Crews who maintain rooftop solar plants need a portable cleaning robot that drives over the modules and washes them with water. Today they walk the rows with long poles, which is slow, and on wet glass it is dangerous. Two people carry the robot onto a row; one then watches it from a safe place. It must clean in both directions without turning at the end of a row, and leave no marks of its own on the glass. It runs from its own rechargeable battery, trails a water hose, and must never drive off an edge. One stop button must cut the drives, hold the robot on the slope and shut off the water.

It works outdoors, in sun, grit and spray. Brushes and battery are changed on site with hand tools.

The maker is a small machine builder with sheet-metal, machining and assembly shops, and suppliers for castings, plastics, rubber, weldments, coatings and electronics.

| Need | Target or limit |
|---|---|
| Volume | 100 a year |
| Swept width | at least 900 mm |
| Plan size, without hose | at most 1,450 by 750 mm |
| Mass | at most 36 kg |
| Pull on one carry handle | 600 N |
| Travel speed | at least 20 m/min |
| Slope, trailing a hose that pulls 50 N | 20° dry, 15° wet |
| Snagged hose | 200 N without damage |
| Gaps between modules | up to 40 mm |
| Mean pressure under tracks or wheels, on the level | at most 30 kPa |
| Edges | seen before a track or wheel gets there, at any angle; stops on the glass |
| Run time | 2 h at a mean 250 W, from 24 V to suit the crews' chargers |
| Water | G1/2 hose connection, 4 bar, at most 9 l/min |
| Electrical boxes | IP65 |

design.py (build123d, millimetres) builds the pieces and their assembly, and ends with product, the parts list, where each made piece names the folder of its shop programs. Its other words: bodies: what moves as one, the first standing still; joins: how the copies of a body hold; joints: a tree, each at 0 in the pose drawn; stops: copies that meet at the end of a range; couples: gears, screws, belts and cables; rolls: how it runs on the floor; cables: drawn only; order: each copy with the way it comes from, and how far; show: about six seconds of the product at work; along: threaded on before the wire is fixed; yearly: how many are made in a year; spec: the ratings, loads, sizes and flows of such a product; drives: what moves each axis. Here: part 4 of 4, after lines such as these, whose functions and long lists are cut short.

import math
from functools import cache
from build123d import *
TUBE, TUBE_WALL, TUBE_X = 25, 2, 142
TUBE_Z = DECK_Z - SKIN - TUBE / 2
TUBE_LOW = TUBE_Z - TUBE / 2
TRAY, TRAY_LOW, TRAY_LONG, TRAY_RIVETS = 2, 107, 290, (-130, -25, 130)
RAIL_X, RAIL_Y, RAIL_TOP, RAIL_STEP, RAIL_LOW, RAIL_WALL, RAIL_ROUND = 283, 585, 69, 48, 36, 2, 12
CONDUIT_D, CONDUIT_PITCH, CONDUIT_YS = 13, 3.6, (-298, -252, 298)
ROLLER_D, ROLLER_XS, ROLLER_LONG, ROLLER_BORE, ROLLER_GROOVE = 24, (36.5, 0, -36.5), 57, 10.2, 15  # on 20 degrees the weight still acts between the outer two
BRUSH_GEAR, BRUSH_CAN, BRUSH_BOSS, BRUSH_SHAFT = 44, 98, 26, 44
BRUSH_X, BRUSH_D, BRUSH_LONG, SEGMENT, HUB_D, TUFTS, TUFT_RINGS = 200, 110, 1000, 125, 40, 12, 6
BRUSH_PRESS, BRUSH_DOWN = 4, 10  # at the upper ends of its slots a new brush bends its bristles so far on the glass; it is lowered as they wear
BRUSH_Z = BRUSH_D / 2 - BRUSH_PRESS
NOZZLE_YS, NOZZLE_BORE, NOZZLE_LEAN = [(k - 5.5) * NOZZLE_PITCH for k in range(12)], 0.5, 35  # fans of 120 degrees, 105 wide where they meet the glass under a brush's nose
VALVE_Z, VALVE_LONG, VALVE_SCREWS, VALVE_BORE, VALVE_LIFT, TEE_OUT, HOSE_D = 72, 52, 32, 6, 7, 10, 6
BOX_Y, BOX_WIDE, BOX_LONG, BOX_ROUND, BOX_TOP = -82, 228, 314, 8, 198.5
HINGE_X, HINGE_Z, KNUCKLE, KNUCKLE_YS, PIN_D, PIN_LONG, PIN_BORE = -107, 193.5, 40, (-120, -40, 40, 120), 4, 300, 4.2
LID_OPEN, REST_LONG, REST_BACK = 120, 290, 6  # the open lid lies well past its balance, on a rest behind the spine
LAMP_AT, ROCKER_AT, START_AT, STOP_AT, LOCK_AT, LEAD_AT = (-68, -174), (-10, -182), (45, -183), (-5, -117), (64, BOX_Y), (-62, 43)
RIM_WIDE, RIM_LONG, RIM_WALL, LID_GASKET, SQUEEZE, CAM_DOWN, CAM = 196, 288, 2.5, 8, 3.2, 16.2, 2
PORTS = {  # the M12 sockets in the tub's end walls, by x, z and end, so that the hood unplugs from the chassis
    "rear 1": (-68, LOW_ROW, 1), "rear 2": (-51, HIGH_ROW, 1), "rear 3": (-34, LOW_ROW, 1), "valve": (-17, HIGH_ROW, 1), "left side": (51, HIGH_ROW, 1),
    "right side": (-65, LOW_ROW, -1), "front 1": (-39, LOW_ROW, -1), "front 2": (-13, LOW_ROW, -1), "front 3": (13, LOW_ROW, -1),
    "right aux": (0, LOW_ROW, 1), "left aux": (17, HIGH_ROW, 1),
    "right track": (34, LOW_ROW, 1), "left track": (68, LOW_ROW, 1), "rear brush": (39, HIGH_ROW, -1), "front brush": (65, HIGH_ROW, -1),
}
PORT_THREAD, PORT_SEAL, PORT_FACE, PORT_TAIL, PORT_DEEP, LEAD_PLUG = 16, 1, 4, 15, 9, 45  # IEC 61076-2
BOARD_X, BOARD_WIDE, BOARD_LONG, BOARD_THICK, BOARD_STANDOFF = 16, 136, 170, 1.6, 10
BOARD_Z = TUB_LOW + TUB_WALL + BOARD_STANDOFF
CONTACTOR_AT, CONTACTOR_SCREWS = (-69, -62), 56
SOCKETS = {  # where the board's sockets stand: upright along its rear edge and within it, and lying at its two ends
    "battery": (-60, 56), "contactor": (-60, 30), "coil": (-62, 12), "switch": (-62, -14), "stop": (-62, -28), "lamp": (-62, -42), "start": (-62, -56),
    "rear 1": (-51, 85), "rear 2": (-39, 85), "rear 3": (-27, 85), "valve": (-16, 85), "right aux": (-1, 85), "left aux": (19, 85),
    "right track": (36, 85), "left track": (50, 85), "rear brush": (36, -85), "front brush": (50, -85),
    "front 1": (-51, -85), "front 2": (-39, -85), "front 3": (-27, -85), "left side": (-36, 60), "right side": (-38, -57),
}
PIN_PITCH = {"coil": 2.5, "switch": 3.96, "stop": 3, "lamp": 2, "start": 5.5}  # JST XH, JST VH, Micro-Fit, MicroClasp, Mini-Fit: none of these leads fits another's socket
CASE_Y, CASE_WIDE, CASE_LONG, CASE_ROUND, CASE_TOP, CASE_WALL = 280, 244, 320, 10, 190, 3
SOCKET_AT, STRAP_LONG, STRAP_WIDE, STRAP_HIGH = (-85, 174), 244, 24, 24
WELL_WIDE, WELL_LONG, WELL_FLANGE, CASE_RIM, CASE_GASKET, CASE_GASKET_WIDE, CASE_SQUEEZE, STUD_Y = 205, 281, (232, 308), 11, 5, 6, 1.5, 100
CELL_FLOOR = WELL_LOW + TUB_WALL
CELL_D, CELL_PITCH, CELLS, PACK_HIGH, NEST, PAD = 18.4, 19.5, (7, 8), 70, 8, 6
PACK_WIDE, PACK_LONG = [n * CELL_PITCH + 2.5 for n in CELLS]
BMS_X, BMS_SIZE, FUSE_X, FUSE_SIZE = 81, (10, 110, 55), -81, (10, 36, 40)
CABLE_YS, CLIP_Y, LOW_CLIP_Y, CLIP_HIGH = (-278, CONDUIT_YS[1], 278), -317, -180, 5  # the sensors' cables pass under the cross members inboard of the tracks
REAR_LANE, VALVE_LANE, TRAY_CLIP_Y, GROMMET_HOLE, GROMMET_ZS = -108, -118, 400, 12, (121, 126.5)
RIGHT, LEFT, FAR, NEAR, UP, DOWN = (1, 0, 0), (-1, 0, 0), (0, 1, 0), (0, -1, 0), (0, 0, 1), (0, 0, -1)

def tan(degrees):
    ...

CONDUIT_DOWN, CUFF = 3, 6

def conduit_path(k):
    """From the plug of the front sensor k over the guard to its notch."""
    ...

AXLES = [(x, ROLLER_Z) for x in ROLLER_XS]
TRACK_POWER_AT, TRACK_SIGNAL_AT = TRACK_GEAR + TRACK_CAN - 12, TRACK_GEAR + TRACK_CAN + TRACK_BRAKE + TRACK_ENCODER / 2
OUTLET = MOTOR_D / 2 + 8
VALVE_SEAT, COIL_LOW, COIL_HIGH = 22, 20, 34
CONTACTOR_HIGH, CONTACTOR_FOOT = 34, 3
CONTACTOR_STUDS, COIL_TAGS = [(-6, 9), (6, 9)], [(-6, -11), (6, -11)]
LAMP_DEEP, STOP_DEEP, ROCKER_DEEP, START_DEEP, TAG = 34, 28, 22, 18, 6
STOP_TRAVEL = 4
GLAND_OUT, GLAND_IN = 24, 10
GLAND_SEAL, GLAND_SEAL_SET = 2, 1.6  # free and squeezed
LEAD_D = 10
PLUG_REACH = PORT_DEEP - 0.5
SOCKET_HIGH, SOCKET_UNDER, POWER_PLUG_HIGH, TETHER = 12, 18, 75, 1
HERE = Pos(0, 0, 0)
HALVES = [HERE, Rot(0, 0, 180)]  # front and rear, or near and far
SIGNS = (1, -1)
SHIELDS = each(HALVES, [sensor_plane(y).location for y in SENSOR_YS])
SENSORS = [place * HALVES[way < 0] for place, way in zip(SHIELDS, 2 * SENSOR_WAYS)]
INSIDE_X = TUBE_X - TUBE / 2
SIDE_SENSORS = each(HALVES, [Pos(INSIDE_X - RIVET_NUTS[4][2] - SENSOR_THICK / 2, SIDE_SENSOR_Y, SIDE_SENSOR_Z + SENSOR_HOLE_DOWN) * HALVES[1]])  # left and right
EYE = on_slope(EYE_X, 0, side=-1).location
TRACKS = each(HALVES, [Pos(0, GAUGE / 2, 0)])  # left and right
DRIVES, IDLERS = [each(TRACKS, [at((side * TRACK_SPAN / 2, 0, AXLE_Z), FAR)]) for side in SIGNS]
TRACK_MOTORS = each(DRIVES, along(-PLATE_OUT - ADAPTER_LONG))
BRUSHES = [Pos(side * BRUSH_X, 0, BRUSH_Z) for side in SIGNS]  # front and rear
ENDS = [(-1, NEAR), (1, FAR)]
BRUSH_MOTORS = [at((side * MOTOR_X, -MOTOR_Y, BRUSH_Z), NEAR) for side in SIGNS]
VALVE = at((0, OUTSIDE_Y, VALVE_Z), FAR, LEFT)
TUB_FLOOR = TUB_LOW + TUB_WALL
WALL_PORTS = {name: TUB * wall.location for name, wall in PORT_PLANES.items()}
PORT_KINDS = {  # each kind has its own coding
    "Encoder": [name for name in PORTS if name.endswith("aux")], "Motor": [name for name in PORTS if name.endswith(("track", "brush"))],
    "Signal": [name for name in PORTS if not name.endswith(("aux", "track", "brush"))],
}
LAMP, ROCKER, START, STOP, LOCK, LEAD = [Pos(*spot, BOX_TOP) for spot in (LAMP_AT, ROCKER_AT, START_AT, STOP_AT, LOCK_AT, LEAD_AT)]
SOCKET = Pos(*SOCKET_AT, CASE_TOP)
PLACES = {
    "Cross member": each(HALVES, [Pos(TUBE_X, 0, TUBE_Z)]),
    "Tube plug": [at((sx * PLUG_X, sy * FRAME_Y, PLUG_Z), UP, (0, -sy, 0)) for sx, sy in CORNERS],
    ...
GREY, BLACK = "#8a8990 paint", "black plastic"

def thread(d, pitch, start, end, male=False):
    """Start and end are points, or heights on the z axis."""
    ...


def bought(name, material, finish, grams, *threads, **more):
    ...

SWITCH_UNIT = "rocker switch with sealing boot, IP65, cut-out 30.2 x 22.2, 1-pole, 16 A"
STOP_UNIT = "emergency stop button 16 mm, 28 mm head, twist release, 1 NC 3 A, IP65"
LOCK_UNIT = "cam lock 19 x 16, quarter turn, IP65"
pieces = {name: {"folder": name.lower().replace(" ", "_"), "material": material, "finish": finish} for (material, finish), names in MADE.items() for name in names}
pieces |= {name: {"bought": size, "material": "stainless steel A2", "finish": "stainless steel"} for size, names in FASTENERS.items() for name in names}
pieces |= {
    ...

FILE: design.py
    "Main switch": bought(SWITCH_UNIT, "PA6", BLACK, 16),
    "Main switch boot": bought(SWITCH_UNIT, "silicone", "#2f6b55 plastic", 3),
    "Start button": bought("push button 12 mm, momentary, 1 NO 2 A, with sealing cap, IP65", "PA6", BLACK, 6, thread(12, 0.75, 0, -10, True)),
    "Start button nut": bought("panel nut M12 x 0.75", "nickel-plated brass", "nickel", 2, thread(12, 0.75, 0, -3)),
    "Stop button body": bought(STOP_UNIT, "PA6", "#e3b52a plastic", 10, thread(16, 1, 0, -10, True)),
    "Stop button head": bought(STOP_UNIT, "PA6", "#ee3b40 plastic", 6),
    "Stop button nut": bought("panel nut M16 x 1", "PA6", BLACK, 1.5, thread(16, 1, 0, -4)),
    "Lock barrel": bought(LOCK_UNIT, "zinc die-cast", "chrome", 18, thread(19, 1, 0, -16, True)),
    "Lock plug": bought(LOCK_UNIT, "zinc die-cast", "dark grey steel", 14, thread(4, 0.7, 0.2 - CAM_DOWN - CAM, 7.5 - CAM_DOWN)),
    "Lock cam": bought("bevelled lock cam 30 x 16 x 2, square hole 8", "zinc steel", "zinc steel", 8),
    "Cam washer": bought("large washer ISO7093 M4, 12 x 1", "stainless steel A2", "stainless steel", 0.8),
    "Lock nut": bought("panel nut M19 x 1", "zinc steel", "zinc steel", 3, thread(19, 1, 0, -3)),

    "Strap handle": bought("strap handle 244 with steel core, end caps and two M5 studs", "PVC on spring steel", "#2b2d33 plastic", 95,
                           *[thread(5, 0.8, (0, side * STUD_Y, 0), (0, side * STUD_Y, -12), True) for side in SIGNS]),
    "Cell pack": bought("lithium-ion battery pack 7S8P 18650, 24 V 24 Ah, with thermistor", "steel and PC", "blue plastic", 2800),
    "Battery management": bought("battery protection board 7S 50 A with thermistor input, potted", "aluminium", "aluminium", 90),
    "Fuse holder": bought("blade fuse 40 A in a sealed holder", "PA6", BLACK, 25),
    "Battery socket": bought("panel socket 2-pole 50 A, IP67", "zinc die-cast", "chrome", 35, thread(22, 1, 0, -12, True), thread(19, 1, 4, SOCKET_HIGH, True)),
    "Socket cap": bought("protective cap with tether ring, for a 22 mm socket", "rubber", "black rubber", 5),
    "Socket nut": bought("round panel nut M22 x 1, 26 x 4", "nickel-plated brass", "nickel", 5, thread(22, 1, 0, 4)),
    "Battery plug": bought("cable plug 2-pole 50 A, keyed, with screw collar, IP67", "PA6", "#23252b plastic", 45, thread(19, 1, 4, SOCKET_HIGH)),
}


# ---------------------------------------------------------------- the product: bodies and joints


def copies(*names, share=0, of=1):
    """The copies of these pieces; with of, only one of so many equal shares."""
    counts = [len(PLACES.get(name, [HERE])) // of for name in names]
    return [f"{name}-{share * n + k + 1}" for name, n in zip(names, counts) for k in range(n)]


def joined(piece, to, how):
    """Joins each copy of a piece to its share of another."""
    many, few = copies(piece), copies(to)
    return [[copy, few[k * len(few) // len(many)], how] for k, copy in enumerate(many)]


def point(place, local=(0, 0, 0)):
    return [round(v, 3) for v in (place * Pos(*local)).position]


def direction(place, local=UP):
    return [round(v, 4) for v in (place * Pos(*local)).position - place.position]


def hinge(name, on, place, **more):
    return {"name": name, "type": "hinge", "on": on, "moves": name, "at": point(place), "axis": list(FAR), **more}


LOCK_TURN = 90
bodies = {
    "frame": copies("Cross member"),
    "lid": copies("Control lid", "Lid gasket", "Lead gland", "Signal lamp", "Lamp lens", "Lamp nut", "Main switch", "Main switch boot", "Start button",
                  "Start button nut", "Stop button body", "Stop button nut", "Lock barrel", "Lock nut", "Gland seal", "Gland nut"),
    "lock": copies("Lock plug", "Lock cam", "Cam washer", "Cam screw"), "stop button": copies("Stop button head"), "valve": copies("Valve plunger"),
}
joints = [
    {"name": "lid", "type": "hinge", "on": "frame", "moves": "lid", "at": [HINGE_X, BOX_Y, HINGE_Z], "axis": list(NEAR), "range": [0, LID_OPEN], "after": {"lock": LOCK_TURN}, "holds_by": "hand"},
    {"name": "lock", "type": "hinge", "on": "lid", "moves": "lock", "at": point(LOCK), "axis": list(UP), "range": [0, LOCK_TURN], "holds_by": ["Lock plug-1", "Lock barrel-1"]},
    {"name": "stop button", "type": "slide", "on": "lid", "moves": "stop button", "at": point(STOP), "axis": list(DOWN), "range": [0, STOP_TRAVEL], "holds_by": ["Stop button head-1", "Stop button body-1"]},
    # the valve's own coil lifts its plunger and its own spring shuts it; nothing is set by hand
    {"name": "valve", "type": "slide", "on": "frame", "moves": "valve", "at": point(VALVE, (0, 0, VALVE_SEAT)), "axis": list(UP), "range": [0, VALVE_LIFT], "holds_by": ["Valve plunger-1", "Valve body-1"]},
]
couples, drives, wheels = [], [], []
for k, side in enumerate(("left", "right")):
    track, idler, n = f"{side} track", f"{side} idler", k + 1
    bodies[track] = copies("Drive pulley", "Drive shaft", "Pulley key", "Circlip", "Drive bearing inner ring", "Track motor shaft", "Track motor key", share=k, of=2) + copies("Sleeve", share=k, of=4)
    bodies[idler] = copies("Idler pulley", "Idler bearing outer ring", share=k, of=2)
    joints += [hinge(track, "frame", DRIVES[k]), hinge(idler, "frame", IDLERS[k])]
    for r in range(k * len(AXLES), n * len(AXLES)):
        bodies[f"roller {r + 1}"] = [f"Support roller-{r + 1}"]
        joints.append(hinge(f"roller {r + 1}", "frame", PLACES["Support roller"][r]))
        couples.append({"follows": f"roller {r + 1}", "drive": track, "between": [f"Support roller-{r + 1}", f"Drive pulley-{n}"], "belt": f"Track belt-{n}"})
    couples.append({"follows": idler, "drive": track, "between": [f"Idler pulley-{n}", f"Drive pulley-{n}"], "belt": f"Track belt-{n}"})
    drives.append({"joint": track, "by": [f"Track motor-{n}", f"Track motor shaft-{n}"], "rated": 5, "peak": 12, "speed": 480, "brake": True})
    wheels += [[track, f"Drive pulley-{n}"], [idler, f"Idler pulley-{n}"]]
for k, side in enumerate(("front", "rear")):
    height, brush, motor, n = f"{side} brush height", f"{side} brush", f"{side} brush motor", k + 1
    bodies[height] = copies("Flange bearing housing", "Flange bolt", "Flange nut", share=k, of=2)
    bodies[brush] = copies("Brush tube", "Bristle segment", "Brush cushion", "Brush disc", "Drive stub", "Idle stub", "Cross bolt", "Cross bolt nut", "Flange bearing ring", "Ring set screw",
                           "Stub key", "Brush pulley", "Brush pulley set screw", share=k, of=2)
    bodies[motor] = copies("Brush motor shaft", "Brush motor key", "Motor pulley", "Motor pulley set screw", share=k, of=2)
    # four bolts clamp each brush at its height; the belt's span grows by 0.4 over the whole range, and is set again at the motor's slide
    joints += [{"name": height, "type": "slide", "on": "frame", "moves": height, "at": point(BRUSHES[k]), "axis": list(UP), "range": [-BRUSH_DOWN, 0],
                "holds_by": [f"Flange bolt-{4 * k + 1}", "Motor end plate-1"]},
               hinge(brush, height, BRUSHES[k]), hinge(motor, "frame", BRUSH_MOTORS[k])]
    couples.append({"follows": motor, "drive": brush, "between": [f"Motor pulley-{n}", f"Brush pulley-{n}"], "belt": f"Brush belt-{n}"})
    drives.append({"joint": brush, "by": [f"Brush motor-{n}", f"Brush motor shaft-{n}"], "rated": 2.5, "peak": 5, "speed": 1800})

joins = [
    # the inserts are melted in
    *joined("Box insert", "Control frame", "press"), *joined("Case insert", "Battery lid", "press"), *joined("Rail insert", "Sensor wedge", "press"), *joined("Sensor insert", "Sensor wedge", "press"),
    *joined("Rivet nut", "Cross member", "crimp"), *[[copy, f"Cross member-{1 if point(place)[0] > 0 else 2}", "crimp"] for copy, place in zip(copies("Track nut"), PLACES["Track nut"])],
    *joined("Strip brush", "Skirt rail", "crimp"), *joined("Shaft seal", "Motor adapter", "press"), *joined("Idler bearing outer ring", "Idler pulley", "press"),
    *joined("Side sensor nut", "Cross member", "crimp"), *joined("Deck nut", "Hood", "press"), *joined("Deck peg", "Hood", "press"), *joined("Slide nut", "Motor slide", "press"),
    *joined("Drive stub", "Brush tube", "glue"), *joined("Idle stub", "Brush tube", "glue"),  # retaining compound; the cross bolts stay as a lock
    *joined("Handle foot", "Handle tube", "glue"),  # toughened epoxy
    # claws in the sockets hold the conduits, and collets the hoses
    *[[f"{name} conduit-{half + 1}", f"Sensor plug-{3 * half + k + 1}", "press"] for half in (0, 1) for k, name in enumerate(("Outer", "Middle", "Far"))],
    *[[hose, fitting, "press"] for k, hose in enumerate(("Hose-1", "Rear hose-1"), 1) for fitting in (f"Hose fitting-{k}", "Hose tee-1")],
    ["Hinge plug-1", "Control frame-1", "press"], ["Main switch-1", "Control lid-1", "snap"], *joined("Grommet", "Battery tray", "snap"),
    ["Control tub-1", "Control frame-1", "glue"],  # the screws hold it; this is a bead of elastic sealant on the flange inside them
    ["Lid gasket-1", "Control lid-1", "glue"], ["Battery gasket-1", "Battery lid-1", "glue"], ["Foam nest-1", "Battery tub-1", "glue"], ["Foam pad-1", "Cell pack-1", "glue"],
    ["Battery management-1", "Battery tub-1", "glue"], ["Fuse holder-1", "Battery tub-1", "glue"],
    ["Vent membrane-1", "Control tub-1", "glue"], ["Vent membrane-2", "Battery tub-1", "glue"], ["Tray clip-1", "Battery tray-1", "glue"],
    *[[copy, f"Cross member-{1 if point(place)[0] > 0 else 2}", "glue"] for copy, place in zip(copies("Frame clip"), PLACES["Frame clip"])],
]

# ---------------------------------------------------------------- the product: order of assembly


def put(names, way=None, travel=0):
    return [{"put": names, **({"from": list(way), "travel": travel} if way else {})}]


def fit(name, travel, share=0, of=1, local=UP):
    """Copies that go in along their own axis, in one step for each direction."""
    steps = {}
    for copy in copies(name, share=share, of=of):
        steps.setdefault(tuple(direction(PLACES[name][int(copy.split("-")[-1]) - 1], local)), []).append(copy)
    return [step for way, names in steps.items() for step in put(names, way, travel)]


def group(name, steps, way, travel):
    """Built aside, then put in."""
    return [{"group": name, "steps": steps}, *put([f"@{name}"], way, travel)]


def laid(names, how):
    return [{"put": [name], "in_place": how} for name in names]


def sensor_steps(k):
    one = lambda *names: copies(*names, share=k, of=6)
    out, plug = direction(SHIELDS[k], RIGHT), direction(SENSORS[k], FAR)
    outer, inner = one("Sensor shield")
    return [*put(one("Sensor wedge")), *fit("Rail insert", 10, k, 6), *fit("Sensor insert", 10, k, 6), *put([inner], out, 20), *put(one("Edge sensor", "Sensor window"), out, 30),
            *put([outer], out, 30), *fit("Sensor screw", 35, k, 6), *put(one("Sensor plug", "Sensor plug nut"), plug, 15)]


def guard_steps(k):
    half = lambda *names: copies(*names, share=k, of=2)
    out, back = direction(HALVES[k], RIGHT), direction(HALVES[k], LEFT)
    steps = [*put(half("Guard frame")), *put(half("Guard sheet"), DOWN, 100), *fit("Rib rivet", 15, k, 2), *put(half("Backing strip"), back, 150),
             *put(half("Skirt rail"), out, 20), *fit("Rail rivet", 15, k, 2), *put(half("Strip brush"), FAR, 2 * RAIL_Y + 10)]
    for s in range(3 * k, 3 * k + 3):
        steps += group(f"sensor {s + 1}", sensor_steps(s), out, 30)
    return steps + fit("Wedge screw", 15, k, 2)


def track_steps(k):
    half = lambda *names: copies(*names, share=k, of=2)
    inner, outer = [lambda *names, s=s: copies(*names, share=2 * k + s, of=4) for s in (0, 1)]
    out, back, ahead = [direction(TRACKS[k], way) for way in (FAR, NEAR, RIGHT)]
    plate = lambda s: [*put([f"Track plate-{s + 1}"]), *fit("Tension block", 15, s, 4), *fit("Block screw", 15, s, 4)]
    sleeve = lambda s: copies("Sleeve", share=2 * k + s, of=8)
    drive_bearing, idler_bearing = [(f"{name} bearing inner ring", f"{name} bearing outer ring") for name in ("Drive", "Idler")]
    return [
        *plate(2 * k),
        *group(f"adapter {k + 1}", [*put(half("Motor adapter")), *put(inner(*drive_bearing), back, 55), *put(half("Shaft seal"), back, 45), *put(half("Drive shaft"), back, 130)], back, 80),
        *group(f"track motor {k + 1}", [*put(half("Track gearbox", "Track motor", "Track brake", "Track encoder", "Track motor shaft")), *put(half("Track motor key"), ahead, 30)], back, 30),
        *fit("Adapter screw", 80, k, 2), *put(sleeve(0), out, 80), *put(half("Pulley key"), ahead, 10), *put(half("Drive pulley"), out, 80), *put(sleeve(1), out, 25),
        *group(f"idler {k + 1}", [*put(half("Idler pulley")), *put(inner(*idler_bearing), back, 15), *put(outer(*idler_bearing), out, 15), *put(half("Idler axle"), out, 80),
                                  *put(sleeve(4), back, 30), *put(sleeve(5), out, 30)], out, 95),
        *laid(half("Track belt"), "wound"),  # the endless belt is slipped on from the side, with the idler drawn in to the end of its slot and no roller in its way
        *[{"put": [half("Support roller")[n]], "path": [list(Vector(ahead) * (-0.3 * ROLLER_XS[n]) + (0, 0, 12)), list(Vector(out) * 65)]} for n in (0, 2, 1)],  # lifted over the belt's rib
        *put(half("Roller axle"), out, 70), *fit("Axle screw", 15, 2 * k, 4),
        *group(f"outer plate {k + 1}", [*plate(2 * k + 1), *put(half("Bearing housing"), out, 15), *fit("Housing screw", 15, k, 2), *put(outer(*drive_bearing), out, 15)], out, 30),
        *fit("Axle screw", 15, 2 * k + 1, 4), *put(half("Circlip"), out, 10), *fit("Tension screw", 60, k, 2), *fit("Jam nut", 12, k, 2),
    ]


def brush_steps(k):
    half = lambda *names: copies(*names, share=k, of=2)
    steps = put(half("Brush tube"))
    for n, segment in enumerate(half("Bristle segment")):
        steps += put([segment], FAR, BRUSH_LONG + 30 - n * SEGMENT)
    steps += [*fit("Brush cushion", 25, k, 2), *fit("Brush disc", 25, k, 2), *fit("Drive stub", 45, k, 2), *fit("Idle stub", 45, k, 2), *fit("Cross bolt", 40, k, 2), *fit("Cross bolt nut", 15, k, 2)]
    for end, (_, way) in enumerate(ENDS):
        steps += put(copies("Flange bearing housing", "Flange bearing ring", share=2 * k + end, of=4), way, 60)
    return [*steps, *fit("Ring set screw", 10, k, 2), *fit("Stub key", 10, k, 2), *put(half("Brush pulley"), NEAR, 35), *fit("Brush pulley set screw", 15, k, 2)]


def motor_steps(k):
    half = lambda *names: copies(*names, share=k, of=2)
    return [*put(half("Motor slide")), *fit("Slide nut", 10, k, 2), *put(half("Brush gearbox", "Brush motor", "Brush motor shaft"), FAR, 50), *fit("Motor screw", 15, k, 2),
            *fit("Brush motor key", 10, k, 2), *put(half("Motor pulley"), NEAR, 35), *fit("Motor pulley set screw", 15, k, 2)]


def spray_steps(k):
    return [*put(copies(("Spray bar", "Rear spray bar")[k])), *fit("Nozzle", 10, k, 2), *fit("Hose fitting", 10, k, 2)]


def side_sensor_steps(k):
    half = lambda *names: copies(*names, share=k, of=2)
    return [*put(half("Side sensor", "Side sensor window"), direction(SIDE_SENSORS[k], RIGHT), 30), *fit("Side sensor screw", 35, k, 2), *fit("Side sensor plug", 15, k, 2)]


def panel_part(names, nut, travel):
    return [*put(copies(*names), UP, travel), *put([nut], DOWN, travel)]


def socket_steps():
    return [step for kind, ports in PORT_KINDS.items() for n, port in enumerate(ports, 1) for step in put([f"{kind} socket-{n}", f"{kind} socket seal-{n}"], direction(WALL_PORTS[port]), 20)]


def hood_steps():
    tub_steps = [*put(["Control tub-1"]), *fit("Vent membrane", 10, 0, 2), *fit("Standoff", 60), *fit("Standoff screw", 10), *put(["Contactor-1"], UP, 60), *fit("Contactor screw", 15), *fit("Contactor nut", 60),
                 *put(["Controller board-1"], UP, 60), *fit("Board screw", 50)]
    lid_steps = [*put(["Control lid-1"]), *put(["Lid gasket-1"], DOWN, 35), *put(["Gland seal-1"], UP, 5),
                 *panel_part(("Lead gland",), "Gland nut-1", 25), *panel_part(("Signal lamp", "Lamp lens"), "Lamp nut-1", 45),
                 *put(copies("Main switch", "Main switch boot"), UP, 35), *panel_part(("Start button",), "Start button nut-1", 30),
                 *panel_part(("Stop button body", "Stop button head"), "Stop button nut-1", 40), *panel_part(("Lock barrel", "Lock plug"), "Lock nut-1", 25)]
    top_steps = [*put(["Control frame-1"]), *fit("Box insert", 10), *group("control lid", lid_steps, UP, 50), *put(["Hinge pin-1"], FAR, BOX_LONG), *put(["Hinge plug-1"], FAR, 15),
                 *put(["Lock cam-1"], DOWN, 20), *put(["Cam washer-1"], DOWN, 20), *put(["Cam screw-1"], DOWN, 25)]
    return [*put(["Hood-1"]), *fit("Deck nut", 10), *put(["Deck peg-1"], DOWN, 15), *put(["Hose eye-1"], direction(EYE), 10), *fit("Eye rivet", 15), *group("control tub", tub_steps, UP, 65),
            *socket_steps(), *fit("Socket locknut", 16, local=DOWN), *group("control box top", top_steps, UP, 20), *fit("Box screw", 15)]


def battery_steps():
    lid_steps = [*put(["Battery lid-1"]), *fit("Case insert", 10), *put(["Battery gasket-1"], DOWN, 25), *put(["Strap handle-1"], UP, 15), *fit("Strap washer", 12), *fit("Strap nut", 12),
                 *put(["Socket cap-1"], UP, 10), *panel_part(("Battery socket",), "Socket nut-1", 60)]
    return [*put(["Battery tub-1"]), *fit("Vent membrane", 10, 1, 2), *put(["Foam nest-1"], UP, 80), *put(copies("Cell pack", "Battery management", "Fuse holder"), UP, 80),
            *put(["Foam pad-1"], UP, 20), *group("battery lid", lid_steps, UP, 30), *fit("Case screw", 12)]


order = [
    *put(["Battery tray-1"]), *fit("Grommet", 10), *put(["Tray clip-1"], UP, 50), *put(["Cross member-1"], RIGHT, 30), *put(["Cross member-2"], LEFT, 30), *fit("Tray rivet", 15), *fit("Rivet nut", 15), *fit("Track nut", 20),
    *fit("Side sensor nut", 15), *fit("Frame clip", 10),
    *fit("Tube plug", 70, local=LEFT), *fit("Plug screw", 20), *side_sensor_steps(0), *side_sensor_steps(1),
    *put(["Motor end plate-1"], NEAR, 20), *put(["Valve end plate-1"], FAR, 20), *fit("End plate screw", 25), *fit("Cover post", 20), *fit("Post screw", 20),
    *group("front spray bar", spray_steps(0), DOWN, 60), *group("rear spray bar", spray_steps(1), DOWN, 60), *fit("Bar plug", 20),
    *group("valve", [*put(copies("Valve body", "Valve plunger")), *put(["Hose coupling-1"], FAR, 15), *put(["Hose tee-1"], NEAR, 10)], FAR, 25), *fit("Valve screw", 40),
    *laid(["Hose-1", "Rear hose-1"], "threaded"),
    *group("front guard", guard_steps(0), RIGHT, 170), *group("rear guard", guard_steps(1), LEFT, 170), *fit("Root rivet", 15), *fit("Tab rivet", 15),
    *laid(copies("Outer conduit", "Middle conduit", "Far conduit"), "threaded"),
    *group("left track", track_steps(0), DOWN, 150), *group("right track", track_steps(1), DOWN, 150), *fit("Track screw", 25),
    *group("front motor", motor_steps(0), DOWN, 70), *group("rear motor", motor_steps(1), DOWN, 70), *fit("Slide screw", 15),
    *group("front brush", brush_steps(0), DOWN, 120), *group("rear brush", brush_steps(1), DOWN, 120), *fit("Flange bolt", 25), *fit("Flange nut", 12),
    *laid(copies("Brush belt"), "wound"),  # with the slide let in, the endless belt goes over the motor's pulley, then sideways onto the brush's
    *group("hood", hood_steps(), UP, 80), *[step for kind in PORT_KINDS for step in fit(f"{kind} lead plug", 12)],
    *[step for k in (0, 1) for step in group(f"handle {k + 1}", [*put([f"Handle tube-{k + 1}"]), *fit("Handle foot", 25, k, 2, RIGHT)], UP, 20)],
    *fit("Foot sleeve", 60), *fit("Handle washer", 50), *fit("Handle bolt", 75),
    *put(["Belt cover-1"], NEAR, 75), *put(["Valve cover-1"], FAR, 75), *fit("Star knob", 25),
    *group("battery", battery_steps(), UP, 65), *fit("Battery knob", 25),
    *put(["Battery plug-1"], UP, 60),
]

# ---------------------------------------------------------------- the product: cables


def station(where, way, body="frame"):
    return [body, [round(v, 2) for v in where], [round(v, 3) for v in Vector(way).normalized()]]


def run(d, *corners, on_lid=0):
    """A cable's way round its corners, in bends of 3.3 diameters' radius; it leaves the lid after so many corners."""
    corners = [Vector(*p) for p in corners]
    legs = [b - a for a, b in zip(corners, corners[1:])]
    body = lambda k: "lid" if k < on_lid else "frame"
    through = [station(corners[0], legs[0], body(0))]
    for k, (before, after) in enumerate(zip(legs, legs[1:]), 1):
        cut = 3.3 * d * tan(before.get_angle(after) / 2)
        through += [station(corners[k] - before.normalized() * cut, before, body(k)), station(corners[k] + after.normalized() * cut, after, body(k))]
    return through + [station(corners[-1], legs[-1])]


def cable(d, through, finish="black rubber"):
    return {"d": d, "finish": finish, "through": through}


def socket(name, high=0):
    x, y = SOCKETS[name]
    return Vector(BOARD_X + x, BOX_Y + y, BOARD_Z + BOARD_THICK + high)


def into_box(name, outside):
    """From so far behind its plug at the tub's wall, through that plug to the socket's contacts."""
    end = PORT_FACE + LEAD_PLUG - PLUG_REACH
    return [point(WALL_PORTS[name], (0, 0, end + outside)), point(WALL_PORTS[name], (0, 0, PORT_FACE - PORT_DEEP))]


def pigtail(name):
    """From the back of a socket in the tub's wall to its socket on the board."""
    d, end = 4 if name in PORT_KINDS["Motor"] else 2.5, Vector(0, PORTS[name][2], 0)
    start = [Vector(*point(WALL_PORTS[name], (0, 0, -PORT_TAIL - deep))) for deep in (0, 7)]
    if name.endswith("side"):
        return cable(d, run(d, *start, socket(name, 28) + end * 20, socket(name, 28), socket(name, 7)))
    return cable(d, run(d, *start, socket(name, 4) + end * 7, socket(name, 4)))


def sensor_cable(half, k, *corners):
    path = conduit_path(k).moved(HALVES[half])
    return cable(5, [station(path @ 0 - (path % 0) * (CUFF + 1), path % 0), *[station(path @ (n / 8), path % (n / 8)) for n in range(8)], *run(5, path @ 1, *corners)])


def lid_wires(spot, deep, lane, name):
    """From a part's two tags on the lid to the hinge, along it in a loop, and down to the board."""
    (x, y), low, wires = spot, BOX_TOP - deep - TAG, []
    for side, finish in ((1, "red rubber"), (-1, "blue rubber")):
        end = socket(name, 7) + (0, side * PIN_PITCH[name] / 2, 0)
        wires.append(cable(1.6, run(1.6, (x, y + 4 * side, low), (x, y + 4 * side, low - 9), (x - 10, lane + side, low - 9), (-86 + side, lane + side, 184), (-86 + side, end.Y + 50, 160),
                                    (end.X, end.Y + 30, 162 + side), (end.X, end.Y, 160 + side), end, on_lid=4), finish))
    return wires


def past_track(side, k=0):
    """From the outer or the far conduit round the track's inner plate."""
    return [(side * 166, side * CONDUIT_YS[k], 130), (side * 157, side * CABLE_YS[k], GROMMET_ZS[0])]


def brush_cable(k, name, outside):
    """From the motor up to the clip on the cross member, and along that over the track."""
    side, start = SIGNS[k], point(BRUSH_MOTORS[k], (0, 0, -BRUSH_GEAR - BRUSH_CAN - 8))
    lane, last = side * (INSIDE_X - CLIP_HIGH), into_box(name, outside)
    return cable(6, run(6, start, (start[0], start[1] + 20, BRUSH_Z), (side * 94, start[1] + 20, TUBE_Z), (lane, CLIP_Y - 21, TUBE_Z), (lane, last[0][1], TUBE_Z), *last))


def side_cable(k, name, outside):
    start, last = point(PLACES["Side sensor plug"][k], (0, 0, LEAD_PLUG - 2)), into_box(name, outside)
    return cable(5, run(5, start, (start[0], last[0][1], start[2] - 2), *last))


def outlet(k, along_motor):
    return point(TRACK_MOTORS[k], (-OUTLET, 0, -along_motor))


LANE_X, CLIP_Z = TUBE_X + 20, TUBE_LOW - CLIP_HIGH
CONTACTOR_TOP = TUB_FLOOR + CONTACTOR_HIGH + TAG
PACK_END, PACK_TERMINAL, SOCKET_TAG = CASE_Y + PACK_LONG / 2, CELL_FLOOR + PACK_HIGH - 4, CASE_TOP - SOCKET_UNDER - TAG
LEAD_LOOP = [(-62, 44, 258), (-65, 62, 298), (-71, 112, 326), (-79, 172, 338), (-84, 199, 314), (-85, 183, 284)]


def lead():
    """The battery lead stands in a loop between the lid's gland and the plug."""
    start, end = Vector(*point(LEAD, (0, 0, GLAND_SEAL_SET + GLAND_OUT))), Vector(*point(SOCKET, (0, 0, POWER_PLUG_HIGH)))
    path = Edge.make_spline([start, *LEAD_LOOP, end], tangents=[UP, DOWN])
    return cable(LEAD_D, [station(point(LEAD, (0, 0, -GLAND_IN)), UP, "lid"), station(start, UP, "lid"), *[station(path @ (n / 8), path % (n / 8)) for n in range(1, 9)]])


# Rails
#   Battery, 24 V (21 to 29.4), 40 A: cell pack, fuse of 40 A, protection board, socket and plug of 50 A, lead of 2 x 4 mm2 (90 C), the board's battery plug.
#   Motor rail, 24 V, 38 A: from the battery through the contactor of 50 A, charged beforehand through 220 ohms. It feeds the four bridges.
#   Switched rail, 24 V, 3 A: from the battery through the board's fuse and the main switch. It feeds sensors, lamp and converter.
#   Run rail, 24 V, 1.2 A: from the switched rail through the stop button and a relay that the start button pulls in, and that then holds itself.
#     It feeds the contactor's coil, the charging resistor, both brakes and the valve.
#   Logic, 5 V 1 A and 3.3 V 0.6 A: converter and regulator on the board. They feed encoders, controller, radio and inertial sensor.
# Loads and inputs; each lead of the chassis ends in a keyed M12 plug at the control tub
#   Track motors, 3.5 A, and brush motors, 5.5 A: one full bridge each, which limits them to 8.1 and 10.8 A, by cables of 2 x 1.5 mm2. With all else: 39.3 A at most.
#   Brakes, 0.3 A, and encoders: a low-side switch and two inputs each, by a cable of 6 x 0.25 mm2 to each track motor.
#   Edge and side sensors: eight inputs, by cables of 3 x 0.34 mm2. Valve and lamp: a low-side switch each.
#   Stop button: it drops the relay and so the run rail: the contactor opens, the brakes close and the water stops, until the start button is pressed.
#     The controller measures the run rail and the motor rail, and closes the contactor only once that is charged.
#   Main switch, stop button, start button, lamp and contactor coil each have a plug of another series on the board; the battery's XT60 has pins there, the contactor's has sockets.
cables = [
    lead(),
    *[cable(4, run(4, (LEAD_AT[0], LEAD_AT[1] + dy, BOX_TOP - GLAND_IN), (LEAD_AT[0], LEAD_AT[1] + dy, 165), (-76 + 2 * dy, 10, 150), (-76 + 2 * dy, -22 + 2 * dy, 176),
                   socket("battery", 54) + (0, 1.5 * dy, 0), socket("battery", 16) + (0, 1.5 * dy, 0), on_lid=1), finish) for dy, finish in ((2.4, "red rubber"), (-2.4, "black rubber"))],
    *[cable(4, run(4, (CONTACTOR_AT[0] + x, CONTACTOR_AT[1] + y, CONTACTOR_TOP), (CONTACTOR_AT[0] + x, CONTACTOR_AT[1] + y, 170 - x / 2),
                   socket("contactor", 48 - x / 2) + (0, 0.6 * x, 0), socket("contactor", 16) + (0, 0.6 * x, 0)), "red rubber") for x, y in CONTACTOR_STUDS],
    *[cable(1.6, run(1.6, (CONTACTOR_AT[0] + x, CONTACTOR_AT[1] + y, CONTACTOR_TOP), (CONTACTOR_AT[0] + x, CONTACTOR_AT[1] + y, 160 - x / 3),
                     socket("coil", 38 - x / 3) + (0, x / 5, 0), socket("coil", 10) + (0, x / 5, 0)), "blue rubber") for x, y in COIL_TAGS],
    *lid_wires(ROCKER_AT, ROCKER_DEEP, -202, "switch"), *lid_wires(STOP_AT, STOP_DEEP, -142, "stop"), *lid_wires(LAMP_AT, LAMP_DEEP, -196, "lamp"), *lid_wires(START_AT, START_DEEP, -210, "start"),
    *[pigtail(name) for name in PORTS],

    sensor_cable(0, 0, *past_track(1), (110, CABLE_YS[0], 118), (60, -282, 112), (-8, -282, 112), *into_box("front 1", 19)),
    sensor_cable(0, 1, (LANE_X, CABLE_YS[1], 122), (112, CABLE_YS[1], 122), (72, -282, 119), (20, -282, 119), *into_box("front 2", 19)),
    sensor_cable(0, 2, *past_track(1, 2), (-REAR_LANE, CABLE_YS[2], GROMMET_ZS[0]), (-REAR_LANE, -60, 131), (TUBE_X, -124, CLIP_Z), (TUBE_X, -228, CLIP_Z), (86, -282, 130), *into_box("front 3", 19)),
    sensor_cable(1, 0, *past_track(-1), (REAR_LANE, -CABLE_YS[0], GROMMET_ZS[0]), (REAR_LANE, 118, GROMMET_ZS[0]), *into_box("rear 1", 19)),
    sensor_cable(1, 1, *[(x, -CABLE_YS[1], GROMMET_ZS[1]) for x in (-LANE_X, REAR_LANE)], (REAR_LANE, 119, 143), *into_box("rear 2", 19)),
    sensor_cable(1, 2, *past_track(-1, 2), (-TUBE_X, -228, CLIP_Z), (-TUBE_X, -124, CLIP_Z), (REAR_LANE, -60, 131), (REAR_LANE, 126, 131), *into_box("rear 3", 27)),
    side_cable(0, "left side", 19), side_cable(1, "right side", 19),
    cable(5, run(5, point(VALVE, (0, COIL_LOW + COIL_HIGH - 10, VALVE_SEAT - 16)), (0, 500, 116), *[(VALVE_LANE, y, TRAY_LOW + TRAY + CLIP_HIGH) for y in (500, 133)], *into_box("valve", 33))),
    cable(6, run(6, outlet(0, TRACK_POWER_AT), (22, outlet(0, TRACK_POWER_AT)[1], 58), *into_box("left track", 26))),
    cable(6, run(6, outlet(1, TRACK_POWER_AT), (-20, outlet(1, TRACK_POWER_AT)[1], 56), (8, 124, 76), *into_box("right track", 25))),
    cable(5, run(5, outlet(0, TRACK_SIGNAL_AT), (22, outlet(0, TRACK_SIGNAL_AT)[1], 60), (17, 116, 98), *into_box("left aux", 18))),
    cable(5, run(5, outlet(1, TRACK_SIGNAL_AT), (-28, outlet(1, TRACK_SIGNAL_AT)[1], 60), (-14, 117, 84), *into_box("right aux", 18))),
    brush_cable(0, "front brush", 21), brush_cable(1, "rear brush", 29),

    cable(4, run(4, (-55, PACK_END, PACK_TERMINAL), (-55, PACK_END + 25, PACK_TERMINAL), (FUSE_X, PACK_END + 25, 140), (FUSE_X, CASE_Y + FUSE_SIZE[1] / 2, 140)), "red rubber"),
    cable(4, run(4, (FUSE_X, CASE_Y - FUSE_SIZE[1] / 2, 140), (SOCKET_AT[0], SOCKET_AT[1] + 4, 140), (SOCKET_AT[0], SOCKET_AT[1] + 4, SOCKET_TAG)), "red rubber"),
    cable(4, run(4, (55, PACK_END, PACK_TERMINAL), (55, PACK_END + 25, PACK_TERMINAL), (BMS_X, PACK_END + 25, 145), (BMS_X, CASE_Y + BMS_SIZE[1] / 2, 145))),
    cable(4, run(4, (BMS_X, CASE_Y - BMS_SIZE[1] / 2, 140), (BMS_X, 165, 140), (SOCKET_AT[0], SOCKET_AT[1] - 4, 140), (SOCKET_AT[0], SOCKET_AT[1] - 4, SOCKET_TAG))),
    cable(3, run(3, (55, PACK_END - PACK_LONG, PACK_TERMINAL), (55, 183, PACK_TERMINAL), (BMS_X, 183, 158), (BMS_X, CASE_Y - BMS_SIZE[1] / 2, 158)), "white rubber"),  # cell taps and thermistor
]

product = {
    "name": "Solar panel cleaning robot",
    "yearly": 100,
    "pieces": pieces,
    "bodies": bodies,
    "joins": joins,
    "joints": joints,
    "stops": [{"joint": "lid", "at": LID_OPEN, "between": ["Control lid-1", "Control frame-1"]}],
    "couples": couples,
    "drives": drives,
    "rolls": {"along": list(RIGHT), "wheels": wheels},
    "cables": cables,
    "order": order,
    "show": [  # the brushes always turn against each other, so that their drag cancels
        {"move": {"valve": VALVE_LIFT, "front brush": -360, "rear brush": 360}, "seconds": 1},
        {"move": {"roll": 500, "front brush": -1800, "rear brush": 1800}, "seconds": 2.5, "steady": True},
        {"move": {"roll": 0, "front brush": -360, "rear brush": 360}, "seconds": 2.5, "steady": True},
    ],
    "spec": {
        "grams": 32000,
        "volts": 24, "watts": 250, "run_hours": 2, "use": "outdoor, wet", "ip": 65,  # of the two boxes
        "mates": [["Valve body-1", "G1/2"]],
        "loads": [{"on": "Handle tube-1", "newtons": 600, "way": list(UP)},
                  {"on": "Hose eye-1", "newtons": 200, "way": list(LEFT)}],  # a snagged hose, at which the tracks slip
        "flows": [{"of": "water", "bar": 4, "in": point(VALVE, (0, 0, VALVE_LONG + 38)), "out": point(nozzle, (0, 0, 6)), "open": {"valve": VALVE_LIFT}, "shut": {"valve": 0}, "bore": NOZZLE_BORE}
                  for nozzle in PLACES["Nozzle"][::len(NOZZLE_YS)]],
    },
}
